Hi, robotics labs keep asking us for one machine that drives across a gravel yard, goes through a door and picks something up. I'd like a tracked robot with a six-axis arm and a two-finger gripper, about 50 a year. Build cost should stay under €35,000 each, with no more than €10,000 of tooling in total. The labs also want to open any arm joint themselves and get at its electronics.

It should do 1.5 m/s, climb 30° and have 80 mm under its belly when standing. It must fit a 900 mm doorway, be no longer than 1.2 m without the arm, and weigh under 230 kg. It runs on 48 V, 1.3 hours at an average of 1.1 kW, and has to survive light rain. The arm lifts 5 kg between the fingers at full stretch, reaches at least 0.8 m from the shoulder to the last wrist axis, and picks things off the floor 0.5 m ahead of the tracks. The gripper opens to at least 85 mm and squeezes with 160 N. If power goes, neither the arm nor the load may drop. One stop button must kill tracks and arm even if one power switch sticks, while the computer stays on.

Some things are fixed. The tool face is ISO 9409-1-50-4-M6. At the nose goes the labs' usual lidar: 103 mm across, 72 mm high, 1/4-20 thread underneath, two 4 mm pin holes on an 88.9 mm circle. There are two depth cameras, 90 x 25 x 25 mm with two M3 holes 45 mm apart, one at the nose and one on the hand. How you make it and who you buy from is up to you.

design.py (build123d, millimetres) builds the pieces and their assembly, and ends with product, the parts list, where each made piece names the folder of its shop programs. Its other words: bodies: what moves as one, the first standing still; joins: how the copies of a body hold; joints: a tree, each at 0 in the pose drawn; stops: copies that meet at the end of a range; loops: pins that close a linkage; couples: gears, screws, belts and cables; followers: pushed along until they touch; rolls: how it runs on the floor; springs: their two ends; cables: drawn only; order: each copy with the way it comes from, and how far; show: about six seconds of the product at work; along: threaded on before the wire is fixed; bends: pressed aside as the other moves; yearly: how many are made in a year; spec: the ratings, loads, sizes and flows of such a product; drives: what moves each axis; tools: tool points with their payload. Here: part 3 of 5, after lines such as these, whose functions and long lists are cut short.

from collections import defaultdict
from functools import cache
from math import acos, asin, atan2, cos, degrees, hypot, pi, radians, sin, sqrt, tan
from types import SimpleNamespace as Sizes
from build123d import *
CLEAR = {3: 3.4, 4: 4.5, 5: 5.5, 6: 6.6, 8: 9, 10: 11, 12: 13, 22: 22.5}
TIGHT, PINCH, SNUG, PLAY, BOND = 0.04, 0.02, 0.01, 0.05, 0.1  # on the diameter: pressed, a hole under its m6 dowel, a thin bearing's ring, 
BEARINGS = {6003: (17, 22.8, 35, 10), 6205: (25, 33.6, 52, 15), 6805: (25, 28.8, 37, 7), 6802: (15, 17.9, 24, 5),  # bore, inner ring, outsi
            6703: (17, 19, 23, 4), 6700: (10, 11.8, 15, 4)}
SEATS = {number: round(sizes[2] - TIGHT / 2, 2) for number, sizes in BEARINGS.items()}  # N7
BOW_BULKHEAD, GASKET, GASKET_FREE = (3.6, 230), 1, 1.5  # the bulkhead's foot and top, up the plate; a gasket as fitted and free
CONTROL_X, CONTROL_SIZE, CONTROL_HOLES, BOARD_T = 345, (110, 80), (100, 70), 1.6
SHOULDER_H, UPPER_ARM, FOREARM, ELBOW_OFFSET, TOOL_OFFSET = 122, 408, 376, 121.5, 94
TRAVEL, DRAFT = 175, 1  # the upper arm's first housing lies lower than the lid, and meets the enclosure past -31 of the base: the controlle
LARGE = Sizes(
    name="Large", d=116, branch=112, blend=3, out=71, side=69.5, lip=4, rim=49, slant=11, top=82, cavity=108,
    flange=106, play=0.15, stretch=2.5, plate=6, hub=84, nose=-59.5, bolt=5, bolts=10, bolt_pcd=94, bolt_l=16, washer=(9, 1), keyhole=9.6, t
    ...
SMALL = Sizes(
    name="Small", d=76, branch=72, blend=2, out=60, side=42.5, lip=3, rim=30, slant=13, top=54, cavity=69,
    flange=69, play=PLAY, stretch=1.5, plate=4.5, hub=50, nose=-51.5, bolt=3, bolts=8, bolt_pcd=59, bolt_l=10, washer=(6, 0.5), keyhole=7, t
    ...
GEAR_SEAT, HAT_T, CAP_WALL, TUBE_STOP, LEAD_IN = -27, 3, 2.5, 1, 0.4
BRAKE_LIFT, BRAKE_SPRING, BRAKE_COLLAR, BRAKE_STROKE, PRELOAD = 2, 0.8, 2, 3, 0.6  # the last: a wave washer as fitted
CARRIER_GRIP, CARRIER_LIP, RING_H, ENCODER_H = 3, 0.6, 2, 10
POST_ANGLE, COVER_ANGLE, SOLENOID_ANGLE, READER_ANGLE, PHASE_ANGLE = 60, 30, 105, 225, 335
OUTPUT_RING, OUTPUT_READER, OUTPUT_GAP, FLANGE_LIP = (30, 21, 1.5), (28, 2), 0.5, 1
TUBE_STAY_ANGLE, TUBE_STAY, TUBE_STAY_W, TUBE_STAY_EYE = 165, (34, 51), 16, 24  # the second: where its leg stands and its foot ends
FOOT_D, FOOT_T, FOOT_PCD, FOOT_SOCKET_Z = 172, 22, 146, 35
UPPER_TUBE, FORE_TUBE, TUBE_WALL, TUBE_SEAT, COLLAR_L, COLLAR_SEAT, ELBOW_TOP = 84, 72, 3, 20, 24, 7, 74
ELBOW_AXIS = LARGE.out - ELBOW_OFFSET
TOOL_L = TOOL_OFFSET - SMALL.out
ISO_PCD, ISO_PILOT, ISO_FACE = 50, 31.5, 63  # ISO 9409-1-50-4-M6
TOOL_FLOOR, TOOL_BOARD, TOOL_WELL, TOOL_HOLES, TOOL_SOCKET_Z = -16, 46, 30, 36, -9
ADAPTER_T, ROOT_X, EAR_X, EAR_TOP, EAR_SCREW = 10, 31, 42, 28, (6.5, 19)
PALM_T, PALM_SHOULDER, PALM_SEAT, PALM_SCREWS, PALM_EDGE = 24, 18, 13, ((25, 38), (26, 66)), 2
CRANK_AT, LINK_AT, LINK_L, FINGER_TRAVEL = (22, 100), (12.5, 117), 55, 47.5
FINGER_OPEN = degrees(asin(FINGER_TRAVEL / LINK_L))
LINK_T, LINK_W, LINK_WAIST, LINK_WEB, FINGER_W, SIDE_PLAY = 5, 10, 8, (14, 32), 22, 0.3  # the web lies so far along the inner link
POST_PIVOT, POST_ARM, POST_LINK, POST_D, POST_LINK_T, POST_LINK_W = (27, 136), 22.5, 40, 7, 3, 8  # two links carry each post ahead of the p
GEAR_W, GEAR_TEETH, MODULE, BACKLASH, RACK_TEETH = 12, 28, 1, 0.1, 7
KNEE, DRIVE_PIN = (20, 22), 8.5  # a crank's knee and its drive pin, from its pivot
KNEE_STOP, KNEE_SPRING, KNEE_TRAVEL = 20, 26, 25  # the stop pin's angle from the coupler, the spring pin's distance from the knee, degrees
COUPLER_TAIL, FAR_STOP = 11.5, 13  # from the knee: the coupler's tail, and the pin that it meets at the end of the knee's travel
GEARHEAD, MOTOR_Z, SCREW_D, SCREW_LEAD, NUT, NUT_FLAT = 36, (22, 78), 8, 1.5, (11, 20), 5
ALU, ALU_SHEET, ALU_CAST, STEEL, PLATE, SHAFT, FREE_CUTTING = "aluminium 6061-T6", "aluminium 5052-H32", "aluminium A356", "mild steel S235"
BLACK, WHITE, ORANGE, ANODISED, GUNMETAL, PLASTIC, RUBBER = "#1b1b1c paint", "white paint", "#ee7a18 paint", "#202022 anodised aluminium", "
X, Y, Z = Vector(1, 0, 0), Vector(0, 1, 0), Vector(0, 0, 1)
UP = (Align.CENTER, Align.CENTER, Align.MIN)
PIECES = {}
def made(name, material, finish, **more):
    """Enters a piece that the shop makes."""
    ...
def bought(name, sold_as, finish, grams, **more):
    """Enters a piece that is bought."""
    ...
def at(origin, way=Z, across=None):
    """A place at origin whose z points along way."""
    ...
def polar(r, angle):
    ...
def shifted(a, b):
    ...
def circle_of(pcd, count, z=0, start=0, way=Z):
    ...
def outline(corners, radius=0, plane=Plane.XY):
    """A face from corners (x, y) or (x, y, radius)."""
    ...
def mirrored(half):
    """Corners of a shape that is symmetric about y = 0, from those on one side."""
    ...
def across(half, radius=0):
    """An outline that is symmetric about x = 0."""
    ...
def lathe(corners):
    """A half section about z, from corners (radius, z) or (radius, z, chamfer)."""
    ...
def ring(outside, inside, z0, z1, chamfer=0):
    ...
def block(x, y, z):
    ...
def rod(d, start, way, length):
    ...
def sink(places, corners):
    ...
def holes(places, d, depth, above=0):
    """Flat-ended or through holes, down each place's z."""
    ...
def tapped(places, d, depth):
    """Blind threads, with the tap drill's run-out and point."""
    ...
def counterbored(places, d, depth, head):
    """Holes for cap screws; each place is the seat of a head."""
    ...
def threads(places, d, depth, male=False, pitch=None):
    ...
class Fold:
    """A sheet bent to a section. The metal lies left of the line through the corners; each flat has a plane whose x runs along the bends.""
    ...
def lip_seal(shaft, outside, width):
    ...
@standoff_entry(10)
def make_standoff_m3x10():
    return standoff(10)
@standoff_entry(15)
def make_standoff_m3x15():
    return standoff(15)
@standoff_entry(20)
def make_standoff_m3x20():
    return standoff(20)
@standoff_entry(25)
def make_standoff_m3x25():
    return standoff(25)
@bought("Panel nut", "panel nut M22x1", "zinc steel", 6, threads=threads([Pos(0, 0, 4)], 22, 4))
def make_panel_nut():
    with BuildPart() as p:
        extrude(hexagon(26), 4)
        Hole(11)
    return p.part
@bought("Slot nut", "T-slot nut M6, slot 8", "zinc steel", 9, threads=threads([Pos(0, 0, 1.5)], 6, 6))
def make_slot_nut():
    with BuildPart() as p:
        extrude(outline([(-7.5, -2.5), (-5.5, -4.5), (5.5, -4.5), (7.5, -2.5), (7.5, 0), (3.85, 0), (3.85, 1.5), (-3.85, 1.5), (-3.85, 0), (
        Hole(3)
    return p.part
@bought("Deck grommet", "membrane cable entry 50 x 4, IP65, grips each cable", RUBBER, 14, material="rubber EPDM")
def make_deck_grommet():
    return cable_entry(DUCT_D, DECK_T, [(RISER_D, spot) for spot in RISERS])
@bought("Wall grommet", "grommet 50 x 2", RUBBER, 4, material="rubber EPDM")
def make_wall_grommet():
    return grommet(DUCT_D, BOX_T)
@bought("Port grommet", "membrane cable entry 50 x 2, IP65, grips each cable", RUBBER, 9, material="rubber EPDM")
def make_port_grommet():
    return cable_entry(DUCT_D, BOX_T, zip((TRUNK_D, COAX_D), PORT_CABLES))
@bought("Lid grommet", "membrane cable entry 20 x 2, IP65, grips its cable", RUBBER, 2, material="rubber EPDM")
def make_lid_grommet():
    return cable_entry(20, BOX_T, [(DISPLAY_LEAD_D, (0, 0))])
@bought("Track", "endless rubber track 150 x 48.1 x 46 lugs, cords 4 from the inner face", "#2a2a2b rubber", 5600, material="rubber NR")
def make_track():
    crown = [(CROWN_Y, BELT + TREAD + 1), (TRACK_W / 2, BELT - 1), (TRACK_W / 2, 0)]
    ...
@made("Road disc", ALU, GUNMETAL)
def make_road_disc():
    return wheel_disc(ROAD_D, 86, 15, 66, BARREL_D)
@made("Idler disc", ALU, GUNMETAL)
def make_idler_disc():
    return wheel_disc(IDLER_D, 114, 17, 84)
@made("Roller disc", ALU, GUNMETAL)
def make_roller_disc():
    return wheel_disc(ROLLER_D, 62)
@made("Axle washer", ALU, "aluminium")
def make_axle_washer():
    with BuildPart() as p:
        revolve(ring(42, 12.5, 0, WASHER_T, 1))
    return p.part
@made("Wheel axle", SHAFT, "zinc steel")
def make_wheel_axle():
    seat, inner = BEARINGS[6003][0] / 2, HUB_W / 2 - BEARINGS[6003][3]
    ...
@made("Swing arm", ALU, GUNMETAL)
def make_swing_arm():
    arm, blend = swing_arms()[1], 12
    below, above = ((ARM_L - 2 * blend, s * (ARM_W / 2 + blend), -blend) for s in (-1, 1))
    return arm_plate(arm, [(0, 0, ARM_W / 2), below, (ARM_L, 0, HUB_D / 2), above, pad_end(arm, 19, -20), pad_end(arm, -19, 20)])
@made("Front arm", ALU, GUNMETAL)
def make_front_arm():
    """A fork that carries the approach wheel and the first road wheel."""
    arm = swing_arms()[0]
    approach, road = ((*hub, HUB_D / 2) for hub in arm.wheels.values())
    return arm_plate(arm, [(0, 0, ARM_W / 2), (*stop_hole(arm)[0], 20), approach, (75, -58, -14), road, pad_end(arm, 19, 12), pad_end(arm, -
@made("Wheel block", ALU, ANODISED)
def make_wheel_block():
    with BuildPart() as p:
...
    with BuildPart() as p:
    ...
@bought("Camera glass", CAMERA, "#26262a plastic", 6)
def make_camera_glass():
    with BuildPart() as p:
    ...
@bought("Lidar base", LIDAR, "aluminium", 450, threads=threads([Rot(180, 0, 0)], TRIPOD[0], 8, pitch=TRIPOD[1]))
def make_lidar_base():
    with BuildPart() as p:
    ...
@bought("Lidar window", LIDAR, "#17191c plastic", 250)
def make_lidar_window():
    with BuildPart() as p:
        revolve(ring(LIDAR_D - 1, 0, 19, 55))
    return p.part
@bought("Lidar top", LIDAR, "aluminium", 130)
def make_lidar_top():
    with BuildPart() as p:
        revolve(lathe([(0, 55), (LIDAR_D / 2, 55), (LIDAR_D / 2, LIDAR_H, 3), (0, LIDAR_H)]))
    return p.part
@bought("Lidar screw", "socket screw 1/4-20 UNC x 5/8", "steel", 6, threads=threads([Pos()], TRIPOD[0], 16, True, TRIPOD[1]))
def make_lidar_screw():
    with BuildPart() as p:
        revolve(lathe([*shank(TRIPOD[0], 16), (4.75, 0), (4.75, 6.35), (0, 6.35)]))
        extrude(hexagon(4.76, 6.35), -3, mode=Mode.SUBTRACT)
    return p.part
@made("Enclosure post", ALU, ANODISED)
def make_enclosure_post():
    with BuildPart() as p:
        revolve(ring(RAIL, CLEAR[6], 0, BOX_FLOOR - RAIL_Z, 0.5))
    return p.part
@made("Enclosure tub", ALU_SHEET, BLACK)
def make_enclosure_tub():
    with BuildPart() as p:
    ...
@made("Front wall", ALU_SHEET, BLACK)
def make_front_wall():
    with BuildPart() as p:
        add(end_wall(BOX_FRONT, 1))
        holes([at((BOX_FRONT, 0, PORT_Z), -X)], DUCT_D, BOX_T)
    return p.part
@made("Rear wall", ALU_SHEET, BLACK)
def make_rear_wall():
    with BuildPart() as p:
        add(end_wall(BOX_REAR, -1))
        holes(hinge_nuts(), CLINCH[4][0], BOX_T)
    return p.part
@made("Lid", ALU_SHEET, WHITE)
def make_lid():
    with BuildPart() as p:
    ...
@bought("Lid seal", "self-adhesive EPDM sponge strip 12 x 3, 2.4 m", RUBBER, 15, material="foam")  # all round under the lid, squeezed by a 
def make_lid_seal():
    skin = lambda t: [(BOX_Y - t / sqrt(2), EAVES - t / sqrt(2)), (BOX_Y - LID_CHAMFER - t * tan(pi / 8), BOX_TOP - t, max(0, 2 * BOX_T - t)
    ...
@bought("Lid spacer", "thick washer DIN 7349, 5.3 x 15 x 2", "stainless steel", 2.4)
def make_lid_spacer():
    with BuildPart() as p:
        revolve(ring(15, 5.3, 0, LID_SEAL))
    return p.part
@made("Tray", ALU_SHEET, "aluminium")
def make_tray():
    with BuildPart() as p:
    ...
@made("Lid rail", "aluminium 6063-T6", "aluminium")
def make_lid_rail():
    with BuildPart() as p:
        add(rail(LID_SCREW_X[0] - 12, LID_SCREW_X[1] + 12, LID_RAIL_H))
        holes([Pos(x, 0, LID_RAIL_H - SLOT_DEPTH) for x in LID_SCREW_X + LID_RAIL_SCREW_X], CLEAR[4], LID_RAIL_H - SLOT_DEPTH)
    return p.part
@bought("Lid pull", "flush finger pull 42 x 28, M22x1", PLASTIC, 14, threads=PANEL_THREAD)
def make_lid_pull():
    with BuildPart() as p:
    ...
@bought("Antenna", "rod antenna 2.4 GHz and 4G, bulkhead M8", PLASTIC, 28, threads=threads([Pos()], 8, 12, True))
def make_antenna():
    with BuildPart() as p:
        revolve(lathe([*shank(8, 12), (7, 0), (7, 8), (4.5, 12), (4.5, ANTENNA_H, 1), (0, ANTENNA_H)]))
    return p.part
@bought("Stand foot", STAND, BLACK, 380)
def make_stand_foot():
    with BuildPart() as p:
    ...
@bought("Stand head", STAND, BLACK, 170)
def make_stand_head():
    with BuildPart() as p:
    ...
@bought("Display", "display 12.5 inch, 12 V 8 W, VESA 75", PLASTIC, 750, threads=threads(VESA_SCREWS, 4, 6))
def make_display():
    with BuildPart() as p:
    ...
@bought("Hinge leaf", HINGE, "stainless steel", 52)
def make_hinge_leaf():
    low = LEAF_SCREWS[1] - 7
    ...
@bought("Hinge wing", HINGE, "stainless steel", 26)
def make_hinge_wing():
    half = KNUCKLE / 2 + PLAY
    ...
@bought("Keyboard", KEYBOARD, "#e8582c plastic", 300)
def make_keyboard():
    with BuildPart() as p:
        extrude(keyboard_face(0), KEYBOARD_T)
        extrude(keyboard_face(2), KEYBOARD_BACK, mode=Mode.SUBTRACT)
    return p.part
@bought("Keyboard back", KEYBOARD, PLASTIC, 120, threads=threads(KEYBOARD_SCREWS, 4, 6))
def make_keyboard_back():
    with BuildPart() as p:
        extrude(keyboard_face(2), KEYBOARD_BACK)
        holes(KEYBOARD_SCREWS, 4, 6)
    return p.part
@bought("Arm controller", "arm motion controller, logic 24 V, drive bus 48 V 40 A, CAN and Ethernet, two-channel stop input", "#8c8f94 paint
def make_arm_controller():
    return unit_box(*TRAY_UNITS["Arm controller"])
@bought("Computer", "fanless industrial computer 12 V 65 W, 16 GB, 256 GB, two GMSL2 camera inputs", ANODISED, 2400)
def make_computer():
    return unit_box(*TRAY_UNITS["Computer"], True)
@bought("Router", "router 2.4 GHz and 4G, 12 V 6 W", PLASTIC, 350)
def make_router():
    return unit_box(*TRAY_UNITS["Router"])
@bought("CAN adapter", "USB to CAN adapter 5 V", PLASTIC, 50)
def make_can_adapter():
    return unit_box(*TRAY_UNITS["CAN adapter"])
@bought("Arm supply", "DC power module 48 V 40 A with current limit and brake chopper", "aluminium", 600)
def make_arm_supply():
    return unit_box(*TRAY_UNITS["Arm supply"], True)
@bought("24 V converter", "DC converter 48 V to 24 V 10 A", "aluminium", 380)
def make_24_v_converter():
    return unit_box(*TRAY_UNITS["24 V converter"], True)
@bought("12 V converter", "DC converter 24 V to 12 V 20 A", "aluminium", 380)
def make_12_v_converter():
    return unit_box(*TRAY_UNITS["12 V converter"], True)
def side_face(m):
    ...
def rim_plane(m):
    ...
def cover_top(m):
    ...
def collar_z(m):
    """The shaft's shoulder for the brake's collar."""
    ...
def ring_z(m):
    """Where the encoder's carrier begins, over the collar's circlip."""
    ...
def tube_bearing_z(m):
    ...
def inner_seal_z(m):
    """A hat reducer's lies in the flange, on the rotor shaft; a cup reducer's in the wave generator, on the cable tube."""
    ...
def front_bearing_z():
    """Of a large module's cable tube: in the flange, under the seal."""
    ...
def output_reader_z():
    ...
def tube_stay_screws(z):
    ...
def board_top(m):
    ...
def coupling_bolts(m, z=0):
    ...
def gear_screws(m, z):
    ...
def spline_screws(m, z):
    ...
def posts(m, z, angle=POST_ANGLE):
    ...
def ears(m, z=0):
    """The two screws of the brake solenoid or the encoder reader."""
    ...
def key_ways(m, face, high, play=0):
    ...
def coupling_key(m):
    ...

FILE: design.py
def coupling_seat(m, face):
    """A pilot recess for the next output flange, the ring of threads for its bolts, and the ways for its keys."""
    r = (m.flange + m.play) / 2
    sink([face], [(0, m.lip), (r + LEAD_IN, m.lip), (r, m.lip - LEAD_IN), (r, 0), (0, 0)])
    tapped([face * h for h in coupling_bolts(m)], m.bolt, m.bolt_l - m.plate + 0.5)
    key_ways(m, face, m.lip + 1)


def keyholes(m, z):
    r, half = m.bolt_pcd / 2, CLEAR[m.bolt] / 2
    arc = lambda radius: Edge.make_three_point_arc(*(polar(radius, a) for a in (0, m.twist / 2, m.twist)))
    slot = Face(Wire([arc(r - half), arc(r + half), Edge.make_three_point_arc((r - half, 0), (r, -half), (r + half, 0)), Edge.make_line(polar(r - half, m.twist), polar(r + half, m.twist))]))
    tool = Solid.extrude(slot, Z * m.plate) + rod(m.keyhole, (*polar(r, m.twist), 0), Z, m.plate)
    add([Pos(0, 0, z) * Rot(0, 0, 360 * (k + 0.5) / m.bolts) * tool for k in range(m.bolts)], mode=Mode.SUBTRACT)
    key_ways(m, Pos(0, 0, z), m.plate, PLAY)


def rib_pocket(m):
    """One of the pockets between the side face's ribs."""
    inner, outer, _ = m.ribs
    half, rib = 180 / m.bolts, m.bolt / 2 - 0.5
    edge = [polar(r, half - degrees(asin(rib / r))) for r in (inner, outer)]
    return outline(mirrored(edge), m.bolt / 2 + 0.2)


def housing_skin(m, stock=0):
    """The outside of the casting: a long barrel, and a drafted branch with stock on its end."""
    end = m.side + m.lip + stock
    grow = lambda x: m.branch / 2 + (m.side + m.lip - x) * tan(radians(DRAFT))
    with BuildPart() as p:
        add(rod(m.d, (0, 0, m.nose - 20), Z, m.top - m.nose + 40))
        add(Solid.make_cone(grow(0), grow(end), end, Plane.YZ))
        fillet([e for e in p.edges() if e.geom_type == GeomType.BSPLINE], m.blend)
    return p.part


def housing_bores(m):
    """Radius and height of each step of the main bore, from the output end up."""
    outside, width = SEATS[m.bearing], BEARINGS[m.bearing][3]
    return [((m.gear + PLAY) / 2, GEAR_SEAT), (m.seal[0] / 2, m.front - width), (outside / 2, m.front), (m.stator_d / 2 - 2, m.stator[0]), (m.stator_d / 2, m.ledge), (m.cavity / 2, m.top)]


def housing_mouths(m):
    """Radius and height at which reducer and seal (from below), and bearing and stator (from above), enter their seats."""
    (gear, _), (seal, _), (bearing, _), _, (coils, _), _ = housing_bores(m)
    return [(gear, m.nose), (seal, GEAR_SEAT)], [(bearing, m.front), (coils, m.ledge)]


def housing(m):
    steps = housing_bores(m)
    with BuildPart() as p:
        add(housing_skin(m))
        split(bisect_by=rim_plane(m), keep=Keep.BOTTOM)
        split(bisect_by=Plane.XY.offset(m.nose), keep=Keep.TOP)
        sink([Pos()], [(0, m.nose), *(c for (r, z), low in zip(steps, [m.nose, *(s[1] for s in steps)]) for c in ((r, low), (r, z))), (0, m.top)])
        for mouths, way in zip(housing_mouths(m), (-Z, Z)):
            for r, z in mouths:
                sink([at((0, 0, z), way)], [(0, 0), (r + LEAD_IN, 0), (r, -LEAD_IN), (0, -LEAD_IN)])
        tapped(gear_screws(m, GEAR_SEAT), m.gear_screw, m.gear_l - (GEAR_SEAT - m.gear_head) + 1)
        tapped(posts(m, m.ledge, COVER_ANGLE), 3, 10 - m.cover_t + 1)
        coupling_seat(m, side_face(m))
        holes([side_face(m)], *m.well)
        holes([Pos(m.duct[0], 0, m.ledge)], m.duct[1], m.ledge)
        add([side_face(m) * Rot(0, 0, 360 * k / m.bolts) * Solid.extrude(rib_pocket(m), -Z * m.ribs[2]) for k in range(m.bolts)], mode=Mode.SUBTRACT)
    return p.part


def output_flange(m):
    face, seat, seal, tube = -m.out, m.spline[0], m.inner_seal[1] / 2, (m.tube + SNUG - TIGHT) / 2
    pilot, top = (m.pilot[0] - PLAY) / 2, seat + m.pilot[1]
    bore = [(tube, top, 0.3), (tube, face + TUBE_STOP), (m.tube_bore / 2, face + TUBE_STOP), (m.tube_bore / 2, face, 0.3)]
    if m.hat:
        race, stop, lip, recess = (BEARINGS[m.tube_bearing][2] - SNUG) / 2, front_bearing_z(), OUTPUT_RING[1] / 2, OUTPUT_RING[0] / 2
        bore = [(seal, top, LEAD_IN), (seal, inner_seal_z(m)), (race, inner_seal_z(m), 0.3), (race, stop), (lip, stop), (lip, stop - FLANGE_LIP), (recess, stop - FLANGE_LIP), (recess, face, 0.3)]
    with BuildPart() as p:
        revolve(lathe([(m.flange / 2, face, 0.5), (m.flange / 2, face + m.plate, 0.3), (m.hub / 2, face + m.plate), (m.hub / 2, seat), (pilot, seat), (pilot, top, 0.3), *bore]))
        counterbored(spline_screws(m, face + m.spline_screw + 0.2), m.spline_screw, 12, m.spline_screw + 0.2)
        keyholes(m, face)
    return p.part


def cable_tube(m):
    """Borne at its top. Its foot is borne in a large flange, and pressed into a small one."""
    low, high, r = TUBE_STOP * (not m.hat) - m.out, ring_z(m) + ENCODER_H, (m.tube + SNUG) / 2
    with BuildPart() as p:
        revolve(lathe([(m.tube_bore / 2, low), (r, low, 0.3), (r, high, 0.2), (m.tube_bore / 2, high, 0.5)]))
    return p.part


def clip_groove(m):
    """Radius, foot and top."""
    low = collar_z(m) + BRAKE_COLLAR
    return m.clip[0] / 2, low, low + m.clip[1] + 0.1


def rotor_shaft(m):
    seat, start, end, rear = BEARINGS[m.bearing][0] / 2, inner_seal_z(m) + 0.5 + m.inner_seal[2] * (not m.hat), ring_z(m) + CARRIER_GRIP, m.ledge - m.spigot
    small, middle, land = seat - 0.5 + TIGHT / 2, m.shaft / 2, m.inner_seal[0] / 2
    tip = [(land, start, 0.4), (land, m.wave[0] - 1), (small, m.wave[0])] if m.hat else [(small, start, 0.4)]
    groove, low, high = clip_groove(m)
    with BuildPart() as p:
        revolve(lathe([(m.shaft_bore / 2, start), *tip, (small, m.wave[1]), (seat, m.wave[1]), (seat, m.front), (middle, m.front),
                       (middle, m.stator[0] - 3), (middle + 1.25, m.stator[0] - 3), (middle + 1.25, m.stator[0]), (middle, m.stator[0]), (middle, rear, 0.3), (seat, rear),
                       (seat, collar_z(m)), (small, collar_z(m)), (small, low), (groove, low), (groove, high), (small, high), (small, end, 0.2), (m.shaft_bore / 2, end)]))
    return p.part


def motor_cover(m):
    """The rear bearing slides in it, against a wave washer."""
    _, middle, outside, width = BEARINGS[m.bearing]
    low, top, pilot, seat = m.ledge - m.spigot, cover_top(m), (m.stator_d - PLAY) / 2, outside / 2 + 0.01
    with BuildPart() as p:
        revolve(lathe([(seat, low, 0.3), (pilot, low, 0.4), (pilot, m.ledge), (m.cavity / 2 - 0.5, m.ledge), (m.cavity / 2 - 0.5, top, 0.4), (middle / 2 + 1.2, top),
                       (middle / 2 + 1.2, low + width + PRELOAD), (seat, low + width + PRELOAD)]))
        holes(posts(m, top, COVER_ANGLE), CLEAR[3], m.cover_t)
        holes(posts(m, top) + [Rot(0, 0, a) * h for a in (SOLENOID_ANGLE, READER_ANGLE) for h in ears(m, top)], 3, top - low)
        if m.hat:
            holes([Rot(0, 0, TUBE_STAY_ANGLE) * h for h in tube_stay_screws(top)], 3, top - low)
        holes([Pos(*polar(m.phase[0], PHASE_ANGLE), top)], m.phase[1], top - low)
        with BuildSketch(Plane.XY.offset(top)):
            with Locations((m.duct[0] + 10, 0)):
                SlotCenterToCenter(20, m.duct[1])
        extrude(amount=-m.cover_t, mode=Mode.SUBTRACT)
    return p.part


def wave_washer(m):
    _, _, outside, width = BEARINGS[m.bearing]
    low = m.ledge - m.spigot + width
    with BuildPart() as p:
        revolve(ring(outside - 0.5, outside - width + 1.5, low, low + PRELOAD))
    return p.part


def brake_disc(m):
    tip, root, thick = m.brake
    with BuildPart() as p:
        with BuildSketch():
            Circle(root / 2)
            with PolarLocations(0, 6, SOLENOID_ANGLE + 30):
                RectangleRounded(tip / 2, tip / 6, 1, align=(Align.MIN, Align.CENTER))
            Circle((BEARINGS[m.bearing][0] + PLAY) / 2, mode=Mode.SUBTRACT)
        extrude(amount=thick)
    return p.part


def brake_spacer(m):
    """The disc's lower friction face, on the rear bearing's inner ring."""
    bore, middle, _, width = BEARINGS[m.bearing]
    with BuildPart() as p:
        revolve(ring(middle + 1.2, bore + 2 * PLAY, m.ledge - m.spigot + width, cover_top(m) + BRAKE_LIFT))
    return p.part


def brake_spring(m):
    with BuildPart() as p:
        revolve(ring(m.collar, BEARINGS[m.bearing][0] + 0.2, collar_z(m) - BRAKE_SPRING, collar_z(m)))
    return p.part

def brake_collar(m):
    with BuildPart() as p:
        revolve(ring(m.collar, BEARINGS[m.bearing][0] - 1, collar_z(m), collar_z(m) + BRAKE_COLLAR))
    return p.part


def circlip(m):
    groove, low, _ = clip_groove(m)
    with BuildPart() as p:
        revolve(ring(m.carrier + 1, 2 * groove, low, low + m.clip[1]), revolution_arc=345)
    return p.part


def ring_carrier(m):
    """On the shaft's end: it bears the cable tube inside, and the motor's encoder ring outside."""
    _, _, outside, width = BEARINGS[m.tube_bearing]
    shaft, lip, seat = (BEARINGS[m.bearing][0] - 1) / 2, m.shaft_bore / 2 + 0.75, (outside - SNUG) / 2
    low, stop, floor = ring_z(m), ring_z(m) + CARRIER_GRIP, tube_bearing_z(m)
    with BuildPart() as p:
        revolve(lathe([(shaft, low, 0.3), (m.carrier / 2 + 1, low), (m.carrier / 2 + 1, stop), (m.carrier / 2, stop), (m.carrier / 2, floor + width, 0.3),
                       (seat, floor + width, 0.3), (seat, floor), (lip, floor), (lip, stop), (shaft, stop)]))
    return p.part


def joint_cap(m):
    r, lip, seat = m.d / 2 + 0.75, m.cavity / 2 - 0.25, board_top(m) + m.cap_post
    edge, slant = m.d / 22, rim_plane(m).offset(GASKET)
    above = lambda solid, plane: solid.split(plane, Keep.TOP)
    tube = lambda a, b: Solid.revolve(ring(2 * a, 2 * b, 0, m.top), 360, Axis.Z)
    with BuildPart() as p:
        revolve(lathe([(0, m.top), (r, m.top, edge), (r, 0), (r - CAP_WALL, 0), (r - CAP_WALL, m.top - CAP_WALL, edge - 1.5), (0, m.top - CAP_WALL)]))
        split(bisect_by=slant, keep=Keep.TOP)
        add(above(tube(r + 0.75, lip - 1.5), slant).split(slant.offset(2.5), Keep.BOTTOM))  # bead
        add(above(tube(lip, lip - 1.5), slant.offset(-4)).split(slant.offset(1), Keep.BOTTOM))  # lip
        add([rod(9, h.position, Z, m.top - seat - 0.5) for h in posts(m, seat)])
        revolve(ring(2 * (r - edge - 1), 2 * (r - edge - 2), m.top - 0.6, m.top), mode=Mode.SUBTRACT)  # the crown's line
        sink(posts(m, seat + 4), [(0, 12), (3.2, 12), (3.2, 0), (1.7, 0), (1.7, -4), (0, -4)])
    return p.part


def cap_gasket(m):
    with BuildPart() as p:
        with BuildSketch():
            for r, mode in ((m.d / 2, Mode.ADD), (m.cavity / 2, Mode.SUBTRACT)):
                Ellipse(r / cos(radians(m.slant)), r, mode=mode)
        extrude(amount=GASKET_FREE)
    return p.part


def gap_band(m):
    """Stretched over the coupling's bolts and keys; its edge wipes the housing's nose."""
    with BuildPart() as p:
        revolve(ring(m.branch, m.flange - m.stretch, m.lip, m.out + m.nose))
    return p.part


def driver_board(m):
    """Notches pass the duct's wires and the leads of brake and encoder; a hole passes the motor's."""
    with BuildPart() as p:
        with BuildSketch():
            Circle(m.board / 2)
            Circle(m.board_hole / 2, mode=Mode.SUBTRACT)
            with Locations([polar(m.board / 2, angle) for angle in (0, SOLENOID_ANGLE, READER_ANGLE)]):
                Circle(m.board / 2 - m.duct[0] + m.duct[1] / 2, mode=Mode.SUBTRACT)
            with Locations(polar(m.phase[0], PHASE_ANGLE)):
                Circle(m.phase[1] / 2, mode=Mode.SUBTRACT)
        extrude(amount=m.board_t)
        holes(posts(m, m.board_t), 3.2, m.board_t)
    return p.part


def flexspline(m):
    """Of a hat reducer: its brim is screwed to the housing, and the circular spline turns."""
    cup, race = m.cup / 2, m.race / 2
    with BuildPart() as p:
        revolve(lathe([(cup - 0.8, m.spline[0] + 2.5), (cup, m.spline[0] + 2.5), (cup, GEAR_SEAT - 2), (race + 1, GEAR_SEAT - 2), (race + 1, GEAR_SEAT - HAT_T), (m.gear / 2, GEAR_SEAT - HAT_T),
                       (m.gear / 2, GEAR_SEAT, 0.3), (race + 1, GEAR_SEAT), (race + 1, GEAR_SEAT - 1.2), (cup - 0.8, GEAR_SEAT - 1.2)]))
        holes(gear_screws(m, GEAR_SEAT - HAT_T), CLEAR[m.gear_screw], HAT_T)
    return p.part


def circular_spline(m):
    low, high = m.spline
    with BuildPart() as p:
        revolve(lathe([(m.pilot[0] / 2, low), (m.spline_d / 2, low), (m.spline_d / 2, high), (m.cup / 2 + 0.1, high), (m.cup / 2 + 0.1, low + 2), (m.pilot[0] / 2, low + 2)]))
        holes(spline_screws(m, low), CLEAR[m.spline_screw], high - low)
    return p.part


def wave_generator(m):
    with BuildPart() as p:
        revolve(ring(m.cup - 1.8, BEARINGS[m.bearing][0] - 1, *m.wave, 0.5))
    return p.part


def raceway(m, r):
    middle = (m.spline[1] + GEAR_SEAT - HAT_T) / 2 + 0.5 if m.hat else m.gear_head - 1
    return [(r, middle - 1.5), (r + 1.5, middle), (r, middle + 1.5)]


def inner_race(m):
    low, high, r = m.spline[1], GEAR_SEAT - HAT_T - 1, m.race / 2
    with BuildPart() as p:
        revolve(lathe([(m.cup / 2 + 1.2, low), (r, low), *raceway(m, r), (r, high), (m.cup / 2 + 1.2, high)]))
        holes(spline_screws(m, low), m.spline_screw, 10)
    return p.part


def outer_race(m):
    low, high, r = m.gear_head, GEAR_SEAT - HAT_T, m.race / 2 + 0.05
    with BuildPart() as p:
        revolve(lathe([(m.gear / 2, low), (r, low), *raceway(m, r), (r, high), (m.gear / 2, high)]))
        holes(gear_screws(m, low), CLEAR[m.gear_screw], high - low)
    return p.part


def cup_flexspline(m):
    """Of a cup reducer: its floor turns the inner race, and the circular spline is screwed to the housing."""
    cup, boss, low = m.cup / 2, m.spline_pcd / 2, m.spline[1]
    with BuildPart() as p:
        revolve(lathe([(m.bore / 2, low), (boss, low), (boss, low + 1.2), (cup, low + 1.2), (cup, m.wave[1]), (cup - 0.8, m.wave[1]), (cup - 0.8, low + 2), (m.bore / 2, low + 2)]))
    return p.part


def cup_circular_spline(m):
    low = m.wave[0] + 1
    with BuildPart() as p:
        revolve(ring(m.gear, m.cup + 0.2, low, GEAR_SEAT, 0.3))
        holes(gear_screws(m, low), CLEAR[m.gear_screw], GEAR_SEAT - low)
    return p.part


def cup_inner_race(m):
    (low, high), r, pilot, floor = m.spline, m.race / 2, m.pilot[0] / 2, m.spline[0] + m.pilot[1] + 0.2
    with BuildPart() as p:
        revolve(lathe([(pilot, low, 0.3), (r, low), *raceway(m, r), (r, high), (m.bore / 2, high), (m.bore / 2, floor), (pilot, floor)]))
        holes(spline_screws(m, low), m.spline_screw, 10)
    return p.part


def cup_outer_race(m):
    low, high, r, neck, room = m.nose + 0.5, m.wave[0] + 1, m.race / 2 + 0.05, m.gear_pcd / 2 - 3.5, m.cup / 2 + 0.7
    with BuildPart() as p:
        revolve(lathe([(m.gear / 2, high), (m.gear / 2, m.gear_head), (neck, m.gear_head), (neck, low), (r, low), *raceway(m, r), (r, m.spline[1]), (room, m.spline[1]), (room, high)]))
        holes(gear_screws(m, m.gear_head), CLEAR[m.gear_screw], high - m.gear_head)
    return p.part


def stator(m):
    (low, high), bore, out = m.stator, m.rotor_d / 2 + 0.5, (m.stator_d - BOND) / 2
    coil = block((bore + 1.5, out - 4), (-bore / 4.5, bore / 4.5), (low - 3, high))
    with BuildPart() as p:
        revolve(ring(2 * out, 2 * bore, low, high - 3, LEAD_IN))
        add([Rot(0, 0, 30 * k) * coil for k in range(12)])
    return p.part


def rotor(m):
    with BuildPart() as p:
        revolve(ring(m.rotor_d, m.shaft + BOND, m.stator[0], m.stator[1] - 3))
    return p.part


def encoder_ring(m, seat, low):
    with BuildPart() as p:
        revolve(ring(m.brake[1] - 1, seat + BOND, ring_z(m) + low, ring_z(m) + low + RING_H))
    return p.part


def eared(m):
    """The foot of the solenoid and of the reader."""
    start, long, wide = m.solenoid
    with BuildPart() as p:
        add(block((start + long - 6, start + long), (-wide / 2 - 6.5, wide / 2 + 6.5), (0, 2)))
        holes(ears(m, 2), CLEAR[3], 2)
    return p.part


def solenoid(m):
    start, long, wide = m.solenoid
    with BuildPart() as p:
        add([eared(m), block((start, start + long), (-wide / 2, wide / 2), (0, wide))])
        holes([pin_place(m)], m.pin + BOND, 8)
    return p.part


def pin_place(m):
    """Where the brake's pin leaves its solenoid, toward the disc."""
    return at((m.solenoid[0], 0, BRAKE_LIFT + m.brake[2] / 2), -X)


def brake_pin(m):
    """Drawn back under power; without, its spring sets it between two lobes of the disc."""
    with BuildPart() as p:
        revolve(ring(m.pin, 0, -7.95, m.solenoid[0] - m.brake[0] / 2 - 0.8, 0.4))
    return p.part


def snap_bush(d, long):
    hole = d / 2
    with BuildPart() as p:
        revolve(lathe([(hole - 0.6, -long), (hole + TIGHT, -long), (hole + TIGHT, 0), (hole + 0.8, 0), (hole + 0.8, 0.7), (hole - 0.6, 0.7)]))
    return p.part


def lead_bush(m):
    return snap_bush(m.phase[1], m.cover_t)


def tube_bush(m):
    """At each end of the cable tube, where the twisting wires leave it."""
    return snap_bush(m.tube_bore, 4 * TUBE_STOP)


def reader(m):
    start, long, wide = m.solenoid
    low = ring_z(m) - cover_top(m)
    with BuildPart() as p:
        add([eared(m), block((start, start + long), (-wide / 2, wide / 2), (0, low + ENCODER_H)), block((m.brake[1] / 2, start), (-4, 4), (low, low + ENCODER_H))])
    return p.part


OUTPUT_ENCODER = f"absolute magnetic ring encoder {OUTPUT_RING[0]} mm with annular read head, 3.3 V"


def module_entries(m):
    """The list of a module's pieces. The reducer gives 75% (large) or 70% of the motor's torque times its ratio.

    The rated torque is the lesser of what the motor holds for any time and of the reducer's mean torque in motion.
    """
    brake = f"brake solenoid {m.solenoid[2]} mm, 48 V 3 W, with sprung pin"
    size, kind, bears, motor, mass = ((25, "high-torque hat type", "140 N m mean in motion, 204 repeated peak", "48 V 500 W, 1.9 N m at 12.3 A, 2.7 N m peak", 1) if m is LARGE else
                                      (17, "flat cup type 62 x 26.5", "27 N m mean in motion, 37 repeated peak", "48 V 105 W, 0.32 N m at 2.6 A, 0.5 N m peak", 0.28))
    gear = f"strain wave reducer size {size}, {abs(m.ratio)}:1, {kind} with crossed-roller bearing, {bears}"
    for name, grams in zip(("flexspline", "circular spline", "wave generator", "outer race", "inner race"), (150, 180, 105, 440, 380) if m is LARGE else (25, 100, 65, 170, 100)):
        bought(f"{m.name} {name}", gear, "steel", grams)
    motor, encoder = f"frameless brushless motor {m.stator_d} mm, {motor}", f"{'incremental' if m.hat else 'dual'} magnetic ring encoder {m.brake[1] - 1} mm, 3.3 V"
    for name, material, finish in (("housing", ALU_CAST, ORANGE), ("flange", "aluminium 7075-T6", ANODISED), ("cable tube", *((ALU, "aluminium") if m.hat else (SHAFT, "steel"))), ("rotor shaft", SHAFT, "steel"), ("motor cover", ALU, "aluminium"),
                                   ("brake disc", "structural steel S355", "zinc steel"), ("brake spacer", "phosphor bronze", "bronze"), ("brake collar", SHAFT, "steel"), ("ring carrier", SHAFT, "steel"),
                                   ("cap", "PA12", PLASTIC), ("cap gasket", "foam", RUBBER), ("band", "rubber EPDM", RUBBER), ("driver board", "FR4", "#1c6b34 plastic")):
        made(f"{m.name} {name}", material, finish)
    for name, sold_as, finish, grams in (("stator", motor, "copper", 610), ("rotor", motor, "#55585c paint", 225), ("motor ring", encoder, PLASTIC, 16), ("reader", encoder, PLASTIC, 12),
                                         ("output ring", *((OUTPUT_ENCODER, PLASTIC, 3) if m.hat else (encoder, PLASTIC, 18))),
                                         ("solenoid", brake, "zinc steel", 30), ("seal", f"radial shaft seal {BEARINGS[m.bearing][0]}x{m.seal[0]}x{m.seal[1]}", RUBBER, 4),
                                         ("inner seal", "radial shaft seal {}x{}x{}".format(*m.inner_seal), RUBBER, 3)):
        bought(f"{m.name} {name}", sold_as, finish, round(grams * mass))
    PIECES[f"{m.name} inner race"]["threads"] = threads(spline_screws(m, m.spline[m.hat]), m.spline_screw, 10)
    PIECES[f"{m.name} seal"]["material"] = PIECES[f"{m.name} inner seal"]["material"] = "rubber NBR"
    bought(f"{m.name} brake pin", brake, "steel", m.pin / 4)
    bought(f"{m.name} brake spring", f"disc spring washer {m.collar} x {BEARINGS[m.bearing][0] + 0.2:g}, {500 if m is LARGE else 160} N as fitted", "blackened steel", round(2 * mass, 1), material="spring steel", flexible=True)
    bought(f"{m.name} wave washer", f"wave washer for bearing {m.bearing}, {60 if m is LARGE else 25} N as fitted", "blackened steel", round(0.7 * mass, 1), material="spring steel", flexible=True)
    bought(f"{m.name} circlip", f"circlip DIN 471 {BEARINGS[m.bearing][0] - 1} x {m.clip[1]}", "blackened steel", round(1.8 * mass, 1), material="spring steel", flexible=True)
    bought(f"Hex bolt M{m.bolt}x{m.bolt_l}", f"hexagon screw M{m.bolt} x {m.bolt_l} with captive washer {m.washer[0]} x {m.washer[1]}, ISO 10644, class 10.9", "blackened steel", round(4 * mass, 1),
           material="alloy steel 42CrMo4", threads=threads([Pos()], m.bolt, m.bolt_l - m.washer[1], True))
    for name, finish in ((f"{m.name} key", ORANGE), ("Foot key" if m is LARGE else "Tool key", "blackened steel")):  # its end is finished like the piece that it lies in
        bought(name, "parallel key DIN 6885 B {0}x{0}x{1}".format(*m.key), finish, m.key[0] - 3, material=SHAFT)
    for name, hole in (("lead bush", m.phase[1]), ("tube bush", m.tube_bore)):
        bought(f"{m.name} {name}", f"nylon snap bush for a hole of {hole}", "white plastic", round(hole / 65, 2), material="PA6")


module_entries(LARGE)
module_entries(SMALL)
bought("Sealing screw M3x8", "button head screw M3 x 8 with an O-ring under its head", "stainless steel", 0.6, material="stainless steel 304", threads=threads([Pos()], 3, 8, True))


def make_large_housing():
    return housing(LARGE)


def make_large_flange():
    return output_flange(LARGE)


def make_large_cable_tube():
    return cable_tube(LARGE)


def make_large_rotor_shaft():
    return rotor_shaft(LARGE)


def make_large_motor_cover():
    return motor_cover(LARGE)


def make_large_brake_disc():
    return brake_disc(LARGE)


def make_large_brake_spacer():
    return brake_spacer(LARGE)


def make_large_brake_spring():
    return brake_spring(LARGE)


def make_large_brake_collar():
    return brake_collar(LARGE)


def make_large_cap():
    return joint_cap(LARGE)


def make_large_band():
    return gap_band(LARGE)


def make_large_driver_board():
    return driver_board(LARGE)


def make_large_flexspline():
    return flexspline(LARGE)


def make_large_circular_spline():
    return circular_spline(LARGE)


def make_large_wave_generator():
    return wave_generator(LARGE)


def make_large_outer_race():
    return outer_race(LARGE)


def make_large_inner_race():
    return inner_race(LARGE)


def make_large_stator():
    return stator(LARGE)


def make_large_rotor():
    return rotor(LARGE)


def make_large_motor_ring():
    return encoder_ring(LARGE, LARGE.carrier, CARRIER_GRIP)

def make_large_output_ring():
    (outside, inside, thick), floor = OUTPUT_RING, front_bearing_z() - FLANGE_LIP
    with BuildPart() as p:
        revolve(ring(outside - BOND, inside, floor - thick, floor))
    return p.part


@bought("Large output reader", OUTPUT_ENCODER, PLASTIC, 2)
def make_large_output_reader():
    with BuildPart() as p:
        revolve(ring(OUTPUT_READER[0], LARGE.tube + BOND, output_reader_z(), output_reader_z() + OUTPUT_READER[1]))
    return p.part


@made("Large tube stay", ALU_SHEET, "aluminium")
def make_large_tube_stay():
    """Reaches over brake disc and motor ring, and keeps the cable tube from turning."""
    (leg, end), foot, eye = TUBE_STAY, cover_top(LARGE), ring_z(LARGE) + ENCODER_H - RING_H
    with BuildPart() as p:
        add(Fold([(0, eye), (leg, eye), (leg, foot), (end, foot)], RING_H, RING_H, Plane.XZ).whole(-TUBE_STAY_W / 2, TUBE_STAY_W / 2))
        add(rod(TUBE_STAY_EYE, (0, 0, eye), Z, RING_H))
        holes([Pos(0, 0, eye + RING_H)], LARGE.tube, RING_H)
        holes(tube_stay_screws(foot + RING_H), CLEAR[3], RING_H)
    return p.part


def make_large_reader():
    return reader(LARGE)


def make_large_solenoid():
    return solenoid(LARGE)


def make_large_brake_pin():
    return brake_pin(LARGE)


def make_large_tube_bush():
    return tube_bush(LARGE)


def make_large_lead_bush():
    return lead_bush(LARGE)


def make_large_seal():
    return lip_seal(BEARINGS[LARGE.bearing][0], *LARGE.seal)


def make_large_inner_seal():
    return lip_seal(*LARGE.inner_seal)


def make_large_wave_washer():
    return wave_washer(LARGE)


def make_large_circlip():
    return circlip(LARGE)


def make_large_ring_carrier():
    return ring_carrier(LARGE)


def make_large_cap_gasket():
    return cap_gasket(LARGE)


def make_large_key():
    return coupling_key(LARGE)


def make_small_housing():
    return housing(SMALL)


def make_small_flange():
    return output_flange(SMALL)


def make_small_cable_tube():
    return cable_tube(SMALL)


def make_small_rotor_shaft():
    return rotor_shaft(SMALL)


def make_small_motor_cover():
    return motor_cover(SMALL)


def make_small_brake_disc():
    return brake_disc(SMALL)


def make_small_brake_spacer():
    return brake_spacer(SMALL)


def make_small_brake_spring():
    return brake_spring(SMALL)


def make_small_brake_collar():
    return brake_collar(SMALL)


def make_small_cap():
    return joint_cap(SMALL)


def make_small_band():
    return gap_band(SMALL)


def make_small_driver_board():
    return driver_board(SMALL)


def make_small_flexspline():
    return cup_flexspline(SMALL)


def make_small_circular_spline():
    return cup_circular_spline(SMALL)


def make_small_wave_generator():
    return wave_generator(SMALL)


def make_small_outer_race():
    return cup_outer_race(SMALL)


def make_small_inner_race():
    return cup_inner_race(SMALL)


def make_small_stator():
    return stator(SMALL)


def make_small_rotor():
    return rotor(SMALL)


def make_small_motor_ring():
    return encoder_ring(SMALL, SMALL.carrier, CARRIER_GRIP)


def make_small_output_ring():
    return encoder_ring(SMALL, SMALL.tube, ENCODER_H - RING_H)


def make_small_reader():
    return reader(SMALL)


def make_small_solenoid():
    return solenoid(SMALL)


def make_small_brake_pin():
    return brake_pin(SMALL)


def make_small_tube_bush():
    return tube_bush(SMALL)


def make_small_lead_bush():
    return lead_bush(SMALL)


def make_small_seal():
    return lip_seal(BEARINGS[SMALL.bearing][0], *SMALL.seal)


def make_small_inner_seal():
    return lip_seal(*SMALL.inner_seal)


def make_small_wave_washer():
    return wave_washer(SMALL)


def make_small_circlip():
    return circlip(SMALL)


def make_small_ring_carrier():
    return ring_carrier(SMALL)


def make_small_cap_gasket():
    return cap_gasket(SMALL)


def make_small_key():
    return coupling_key(SMALL)


# ---------------------------------------------------------------- foot, tubes, elbow and tool flange
FOOT_H = SHOULDER_H - LARGE.out
FOOT_SOCKET = at((LARGE.d / 2 - 1.5, 0, FOOT_SOCKET_Z), X)
TOOL_SOCKET = Rot(0, 0, -45) * at((SMALL.d / 2 - 1.5, 0, TOOL_SOCKET_Z), X)


@made("Foot", ALU, ANODISED)
def make_foot():
    m = LARGE
    with BuildPart() as p:
        revolve(lathe([(38, 0), (FOOT_D / 2, 0, 1), (FOOT_D / 2, FOOT_T, 2), (m.d / 2, FOOT_T), (m.d / 2, FOOT_H + m.lip, 1.5), (38, FOOT_H + m.lip)]))
        coupling_seat(m, Pos(0, 0, FOOT_H))
        counterbored(circle_of(FOOT_PCD, 4, FOOT_T - 8.5, 45), 8, FOOT_T, 8.5)
        holes(foot_pins(0, -Z), 6.02, 8)
        sink([FOOT_SOCKET], [(0, 2), (12, 2), (12, 0), (10, 0), (10, -21), (0, -21)])
    return p.part


@bought("Foot socket", "hybrid circular socket M20, 48 V 40 A, CAN and coax", PLASTIC, 40, threads=threads([Pos()], 20, 10, True))
def make_foot_socket():
    with BuildPart() as p:
        revolve(lathe([(0, -10), (10, -10), (10, 0), (11.8, 0), (11.8, 32, 1), (9.8, 32), (9.8, 10), (0, 10)]))
    return p.part


@made("Collar", ALU, ANODISED)
def make_collar():
    m, spigot = LARGE, (UPPER_TUBE - 2 * TUBE_WALL + 1 - BOND) / 2
    with BuildPart() as p:
        revolve(lathe([(spigot - 5, 0), (m.flange / 2, 0, 0.5), (m.flange / 2, m.lip + 0.2), (m.d / 2 - 1, m.lip + 0.2), (m.d / 2 - 1, 14), (UPPER_TUBE / 2 + 5, COLLAR_L), (spigot, COLLAR_L),
                       (spigot, COLLAR_L + TUBE_SEAT - 1, 0.5), (spigot - 5, COLLAR_L + TUBE_SEAT - 1)]))
        counterbored(coupling_bolts(m, COLLAR_SEAT), m.bolt, COLLAR_SEAT, COLLAR_L - COLLAR_SEAT)
        key_ways(m, Pos(), m.lip + 0.2, PLAY)
    return p.part


def arm_tube(d, length):
    bore, seat = d / 2 - TUBE_WALL, d / 2 - TUBE_WALL + 0.5
    with BuildPart() as p:
        revolve(lathe([(seat, 0, 0.3), (d / 2, 0), (d / 2, length), (seat, length, 0.3), (seat, length - TUBE_SEAT), (bore, length - TUBE_SEAT), (bore, TUBE_SEAT), (seat, TUBE_SEAT)]))
    return p.part


UPPER_TUBE_L = UPPER_ARM - 2 * (LARGE.side + COLLAR_L)
FORE_GAP, FORE_SPIGOT = SMALL.out + SMALL.nose, FORE_TUBE - 2 * TUBE_WALL + 1 - BOND
FORE_START = ELBOW_TOP + FORE_GAP - SMALL.lip
FORE_TUBE_L = FOREARM - SMALL.side - FORE_GAP - FORE_START


@made("Upper arm tube", ALU, ORANGE)
def make_upper_arm_tube():
    return arm_tube(UPPER_TUBE, UPPER_TUBE_L)


@made("Forearm tube", ALU, ORANGE)
def make_forearm_tube():
    return arm_tube(FORE_TUBE, FORE_TUBE_L)


@made("Forearm flange", ALU, ANODISED)
def make_forearm_flange():
    m, end = SMALL, FORE_GAP + TUBE_SEAT
    with BuildPart() as p:
        revolve(lathe([(20, 0), (m.flange / 2, 0, 0.5), (m.flange / 2, m.plate), (m.hub / 2, m.plate), (m.hub / 2, FORE_GAP + 1), (FORE_SPIGOT / 2, FORE_GAP + 1), (FORE_SPIGOT / 2, end, 0.3), (20, end)]))
        keyholes(m, 0)
    return p.part


def bend_loft(rows):
    """A smooth bend through circles, each given by its inner and outer point (x, z)."""
    circles = []
    for inner, outer in rows:
        a, b = Vector(inner[0], 0, inner[1]), Vector(outer[0], 0, outer[1])
        circles.append(Wire.make_circle((a - b).length / 2, Plane((a + b) / 2, (a - b).normalized(), Y.cross(a - b))))
    return Solid.make_loft(circles)


ELBOW_FACE, ELBOW_NECK = -6, ELBOW_TOP - 4
ELBOW_SKIN = [((56, ELBOW_FACE), (-56, ELBOW_FACE)), ((56.5, -8), (-52, -32)), ((58, -10.5), (-35, -60)), ((61, -13), (-5, -80)), ((65, -14.3), (32, -86)),
              ((ELBOW_NECK, ELBOW_AXIS + FORE_TUBE / 2), (ELBOW_NECK, ELBOW_AXIS - FORE_TUBE / 2))]
ELBOW_ROOM = [((38, ELBOW_FACE), (-38, ELBOW_FACE)), ((39, -15), (-38, -29)), ((43, -21), (-27, -53)), ((50, -23), (-1, -71)), ((59, -23), (33, -78)), ((ELBOW_NECK, ELBOW_AXIS + 28), (ELBOW_NECK, ELBOW_AXIS - 28))]
ELBOW_END = FORE_START + TUBE_SEAT - 1


def elbow_body(stock=0):
    with BuildPart() as p:
        add([bend_loft(ELBOW_SKIN), rod(LARGE.branch, (0, 0, ELBOW_FACE), Z, LARGE.lip + stock - ELBOW_FACE), rod(FORE_TUBE, (ELBOW_NECK, 0, ELBOW_AXIS), X, ELBOW_END + stock - ELBOW_NECK)])
    return p.part


def elbow_room(past):
    with BuildPart() as p:
        add([bend_loft(ELBOW_ROOM), rod(76, (0, 0, ELBOW_FACE), Z, LARGE.lip + past - ELBOW_FACE), rod(56, (ELBOW_NECK, 0, ELBOW_AXIS), X, ELBOW_END + past - ELBOW_NECK)])
    return p.part


@made("Elbow", ALU_CAST, ORANGE)
def make_elbow():
    with BuildPart() as p:
        add(elbow_body())
        add(elbow_room(1), mode=Mode.SUBTRACT)
        coupling_seat(LARGE, Pos())
        sink([at((0, 0, ELBOW_AXIS), X)], [(SMALL.flange / 2, ELBOW_TOP), (40, ELBOW_TOP), (40, ELBOW_END), (FORE_SPIGOT / 2, ELBOW_END), (FORE_SPIGOT / 2, FORE_START), (SMALL.flange / 2, FORE_START)])
    return p.part


def tool_screws(z):
    return [Pos(s * TOOL_HOLES / 2, 0, z) for s in (1, -1)]


@made("Tool flange", ALU, ANODISED)
def make_tool_flange():
    m, face, r = SMALL, -TOOL_L, SMALL.d / 2 - 0.5
    with BuildPart() as p:
        revolve(lathe([(TOOL_WELL / 2, face + 6), (ISO_PILOT / 2, face + 6), (ISO_PILOT / 2, face, 0.5), (ISO_FACE / 2, face, 0.5), (ISO_FACE / 2, face + 5), (r, face + 5, 2), (r, m.lip, 1),
                       (25, m.lip), (25, TOOL_FLOOR), (TOOL_WELL / 2, TOOL_FLOOR)]))
        coupling_seat(m, Pos())
        tapped(circle_of(ISO_PCD, 4, face, 45, -Z), 6, 10)  # ISO 9409-1-50-4-M6
        holes([at((0, -ISO_PCD / 2, face), -Z)], 6, 7)
        tapped(tool_screws(TOOL_FLOOR), 3, 5.5)
        sink([TOOL_SOCKET], [(0, 2), (6, 2), (6, 0), (4, 0), (4, -13), (0, -13)])
    return p.part


@bought("Tool socket", "hybrid circular socket M8: 24 V, two inputs and coax", PLASTIC, 7, threads=threads([Pos()], 8, 7, True))
def make_tool_socket():
    with BuildPart() as p:
        revolve(lathe([(2.5, -7), (4, -7), (4, 0), (5.5, 0), (5.5, 13, 1), (2.5, 13)]))
    return p.part


@made("Tool board", "FR4", "#1c6b34 plastic")
def make_tool_board():
    with BuildPart() as p:
        Cylinder(TOOL_BOARD / 2, BOARD_T, align=UP)
        holes(tool_screws(BOARD_T), 3.2, BOARD_T)
    return p.part


# ---------------------------------------------------------------- gripper; flat pieces lie in their own xy as (x, z)
KNEE_ANGLE = degrees(atan2(KNEE[1], KNEE[0]))
GEAR_R, GEAR_TURN, RACK_PITCH = GEAR_TEETH * MODULE / 2, KNEE_ANGLE - FINGER_OPEN, pi * MODULE  # a tooth of each gear stands over its drive pin
RACK_X, RACK_L, RACK_TRAVEL = CRANK_AT[0] - GEAR_R, RACK_TEETH * RACK_PITCH, GEAR_R * radians(FINGER_OPEN)
RACK_Z = CRANK_AT[1] - GEAR_R * radians(GEAR_TURN % (360 / GEAR_TEETH)) - RACK_PITCH  # its foot, with the fingers open
SCREW_TURN, FINGER_GAP = 360 * RACK_TRAVEL / SCREW_LEAD, FINGER_W + 2 * SIDE_PLAY
COUPLER_L, COUPLER_ANGLE = hypot(KNEE[0], LINK_L - KNEE[1]), degrees(atan2(LINK_L - KNEE[1], -KNEE[0]))
STOP_ARM = (LINK_W / 2 + 2) / sin(radians(KNEE_STOP))
STOP_PIN = shifted(KNEE, polar(STOP_ARM, COUPLER_ANGLE + KNEE_STOP))
FAR_PIN = shifted(KNEE, polar(FAR_STOP, COUPLER_ANGLE + 180 - KNEE_TRAVEL - degrees(asin((LINK_W / 2 + 2) / FAR_STOP))))
TIP_PIVOT = (CRANK_AT[0] - LINK_AT[0], CRANK_AT[1] - LINK_AT[1])
PAD_X, PAD_T, TIP_T = -LINK_AT[0], 2, 6
KNUCKLE_AT = shifted(LINK_AT, polar(LINK_L, 90 - FINGER_OPEN))
LINK_SPAN = FINGER_GAP + 2 * LINK_T
POST_SPAN = LINK_SPAN + 2 * SIDE_PLAY  # between the post's arms; its links lie outside them
HORN_GAP = POST_SPAN + 2 * (POST_LINK_T + SIDE_PLAY)


def bearing_of(a, b):
    return degrees(atan2(b[1] - a[1], b[0] - a[0]))


def post_angle(knuckle):
    """The direction of the post's arm, with the knuckle at this place."""
    far = hypot(knuckle[0] - POST_PIVOT[0], knuckle[1] - POST_PIVOT[1])
    return bearing_of(POST_PIVOT, knuckle) + degrees(acos((POST_ARM ** 2 + far ** 2 - POST_LINK ** 2) / (2 * POST_ARM * far)))


POST_AT = shifted(POST_PIVOT, polar(POST_ARM, post_angle(KNUCKLE_AT)))
POST_SWING = post_angle(shifted(LINK_AT, (0, LINK_L))) - post_angle(KNUCKLE_AT)


def ear_screws(x):
    return [at((s * x, t * EAR_SCREW[0], EAR_SCREW[1]), X * s) for s in (1, -1) for t in (1, -1)]


@made("Gripper adapter", ALU, "aluminium")
def make_gripper_adapter():
    with BuildPart() as p:
        revolve(lathe([(11, -4), ((ISO_PILOT - PLAY) / 2, -4, 0.3), ((ISO_PILOT - PLAY) / 2, 0), (35, 0), (35, ADAPTER_T), (11, ADAPTER_T)]))  # the bore passes the motor's plug
        add([block(sorted((s * x, s * EAR_X)), (-11.5, 11.5), z) for s in (1, -1) for x, z in ((ROOT_X + 0.03, (ADAPTER_T, EAR_TOP)), (ROOT_X, (0, ADAPTER_T)))])
        fillet([e for e in p.edges().filter_by(Axis.Z) if 32 < abs(e.center().X) < 34], 8.5)
        counterbored(circle_of(ISO_PCD, 4, ADAPTER_T - 6.2, 45), 6, ADAPTER_T, 6.2)
        holes([Pos(0, ISO_PCD / 2, ADAPTER_T)], 6.05, ADAPTER_T)
        holes(ear_screws(EAR_X), CLEAR[4], EAR_X - ROOT_X)
    return p.part


@made("Palm half", ALU, ANODISED)
def make_palm_half():
    """A raised middle runs out into two horns, which carry the posts' arms."""
    half, (x, z) = GEARHEAD / 2 + 0.03, POST_PIVOT
    horn = [(x + 6.5, z + 6.5, 5.5), (x - 6.5, z + 6.5, 5.5), (x - 6.5, LINK_AT[1] + 7.5, 5.5)]
    with BuildPart() as p:
        extrude(across([(20, ADAPTER_T, 0), (20, 74, 12), (29, 88, 12), (29, 116, 30), (x + 6.5, z - 6, 12), *horn]), PALM_T)
        chamfer(p.edges().group_by(Axis.Z)[-1], PALM_EDGE)
        extrude(across([(ROOT_X, ADAPTER_T, 0), (ROOT_X, 50, 30), (35, 72, 30), (35, 102, 12), (29, 108, 6), (29, 111, 0)]), PALM_SHOULDER)
        with BuildSketch():
            add(across([(60, 87), (60, 150)]))
            add(across([(RACK_X + MODULE + 0.5, MOTOR_Z[1] - 1), (RACK_X + MODULE + 0.5, 90)]))
            with Locations(CRANK_AT, (-CRANK_AT[0], CRANK_AT[1])):
                Circle(GEAR_R + 2)
        extrude(amount=FINGER_GAP / 2, mode=Mode.SUBTRACT)
        extrude(across([(60, LINK_AT[1] - 7), (60, 150)]), POST_SPAN / 2, mode=Mode.SUBTRACT)
        extrude(across([(60, LINK_AT[1] + 6), (60, 150)]), HORN_GAP / 2, mode=Mode.SUBTRACT)
        with BuildSketch():
            add(across([(half, MOTOR_Z[0] - 0.05), (half, MOTOR_Z[1] + 0.05)]))
            with Locations([(s * half, z + t * 2) for s in (1, -1) for z, t in zip(MOTOR_Z, (1, -1))]):
                Circle(2.75)
        extrude(amount=half, mode=Mode.SUBTRACT)
        extrude(across([(11, 0), (11, MOTOR_Z[0])]), FINGER_GAP / 2, mode=Mode.SUBTRACT)  # for the lead's slack
        for (x, z), d in ((CRANK_AT, 6), (LINK_AT, 5), (POST_PIVOT, 4)):
            holes([Pos(s * x, z, PALM_T) for s in (1, -1)], d + PLAY, PALM_T)
        counterbored([Pos(x, z, PALM_SEAT) for x, z in PALM_SCREWS], 4, PALM_T, PALM_SHOULDER - PALM_SEAT)
        tapped([at((-x, z, 0), -Z) for x, z in PALM_SCREWS], 4, 9)
        tapped([at((s * ROOT_X, EAR_SCREW[1], EAR_SCREW[0]), X * s) for s in (1, -1)], 4, 8)
    return p.part


GRIP_TORQUE = 1.1
GRIP_MOTOR = ("brushless gear motor 48 V 140 W with planetary gearbox 9:1, driver, encoder, thrust bearing and lead screw Tr8x1.5 in a bronze nut; "
              f"1200 rpm, {GRIP_TORQUE} N m at 3.4 A, 1.4 N m peak")


@bought("Grip motor", GRIP_MOTOR, "steel", 330)
def make_grip_motor():
    with BuildPart() as p:
        add([block((-GEARHEAD / 2, GEARHEAD / 2), (-GEARHEAD / 2, GEARHEAD / 2), (MOTOR_Z[1] - 22, MOTOR_Z[1])), rod(GEARHEAD, (0, 0, MOTOR_Z[0]), Z, 40)])
        holes([Pos(0, 0, MOTOR_Z[1])], SCREW_D + 0.1, 15)
    return p.part


@bought("Grip motor shaft", GRIP_MOTOR, "steel", 19)
def make_grip_motor_shaft():
    with BuildPart() as p:
        revolve(ring(SCREW_D, 0, MOTOR_Z[1] - 14.9, round(RACK_Z + RACK_L + 2), 0.5))
    return p.part


@bought("Grip nut", GRIP_MOTOR, "bronze", 9)
def make_grip_nut():
    """Its collar draws the rack toward the motor; the rack's set screw bears on its flat."""
    r, long = (NUT[0] - PLAY) / 2, NUT[1]
    with BuildPart() as p:
        revolve(lathe([(SCREW_D / 2 + 0.05, -long), (r, -long, 0.3), (r, 0), (r + 1, 0), (r + 1, 2), (SCREW_D / 2 + 0.05, 2)]))
        add(block((-r, r), (NUT_FLAT, r), (-RACK_L / 2 - 2.5, -RACK_L / 2 + 2.5)), mode=Mode.SUBTRACT)
    return p.part


@made("Finger rack", "alloy steel 42CrMo4", "blackened steel")  # greased, as are screw and gears
def make_finger_rack():
    gap = lambda x: RACK_PITCH / 4 + (x - RACK_X) * tan(radians(20))
    root, tip = RACK_X - 1.25 * MODULE, RACK_X + MODULE
    side = [(x, k * RACK_PITCH + s * gap(x)) for k in range(RACK_TEETH + 1) for x, s in ((tip, -1), (root, -1), (root, 1), (tip, 1))]
    with BuildPart() as p:
        extrude(Plane.XZ * across([(root, 0), *side[2:-2], (root, RACK_L)]), FINGER_W / 2, both=True)
        holes([Pos(0, 0, RACK_L)], NUT[0], RACK_L)
        holes([at((0, FINGER_W / 2, RACK_L / 2), Y)], 3, FINGER_W / 2)
    return p.part


@made("Finger gear", "alloy steel 42CrMo4", "blackened steel")
def make_finger_gear():
    base, step = GEAR_R * cos(radians(20)), 360 / GEAR_TEETH
    involute = lambda q: degrees(tan(acos(min(1, base / q))) - acos(min(1, base / q)))
    half = lambda q: step / 4 - degrees(BACKLASH / 2 / GEAR_R) + involute(GEAR_R) - involute(q)
    radii, edges = (base, GEAR_R, GEAR_R + MODULE), []
    for k in range(GEAR_TEETH):
        rise, fall = ([polar(q, k * step + s * half(q)) for q in radii] for s in (-1, 1))
        floor = [fall[0], *(polar(GEAR_R - 1.25 * MODULE, k * step + a) for a in (half(base), step - half(base))), polar(base, (k + 1) * step - half(base))]
        edges += [Edge.make_three_point_arc(*rise), Edge.make_line(rise[2], fall[2]), Edge.make_three_point_arc(*fall), *(Edge.make_line(a, b) for a, b in zip(floor, floor[1:]))]
    with BuildPart() as p:
        extrude(Face(Wire(edges)), GEAR_W / 2, both=True)
        holes([Pos(0, 0, GEAR_W / 2)], 6 - PINCH, GEAR_W)
        holes([Pos(DRIVE_PIN, 0, GEAR_W / 2)], 4 - PINCH, GEAR_W)
    return p.part


def finger_plate(ends, wide, pins, thick=LINK_T):
    """A flat link that is rounded about its ends."""
    with BuildPart() as p:
        with BuildSketch():
            if len(ends) > 2:
                add(outline(ends))
                offset(amount=wide / 2)
            else:
                SlotCenterPoint((Vector(ends[0]) + Vector(ends[1])) / 2, ends[1], wide)
        extrude(amount=thick / 2, both=True)
        for d, length, spot in pins:
            holes([Pos(*spot, thick / 2)], d - PINCH * bool(length), thick)
    return p.part


# Each link's dowels: diameter, length, place
CRANK_PINS = ((6, 45, (0, 0)), (4, 22, polar(DRIVE_PIN, KNEE_ANGLE)), (4, 32, STOP_PIN), (4, 32, FAR_PIN))
COUPLER_PINS = ((5, 32, (0, 0)), (4, 32, (KNEE_SPRING, 0)), (5, 32, (COUPLER_L, 0)))
LINK_PINS = ((5, 45, (0, 0)), (5, 45, (0, LINK_L)))
HORN_PIN, POST_PIN = (4, 8, (0, 0)), (4, 45, (0, 0))


@made("Crank plate", "aluminium 7075-T6", ANODISED)
def make_crank_plate():
    return finger_plate([(0, 0), FAR_PIN, KNEE, STOP_PIN], LINK_W + 1, [*CRANK_PINS, (5 + PLAY, 0, KNEE)])


@made("Coupler", "aluminium 7075-T6", ANODISED)
def make_coupler():
    return finger_plate([(-COUPLER_TAIL, 0), (COUPLER_L, 0)], LINK_W, COUPLER_PINS)
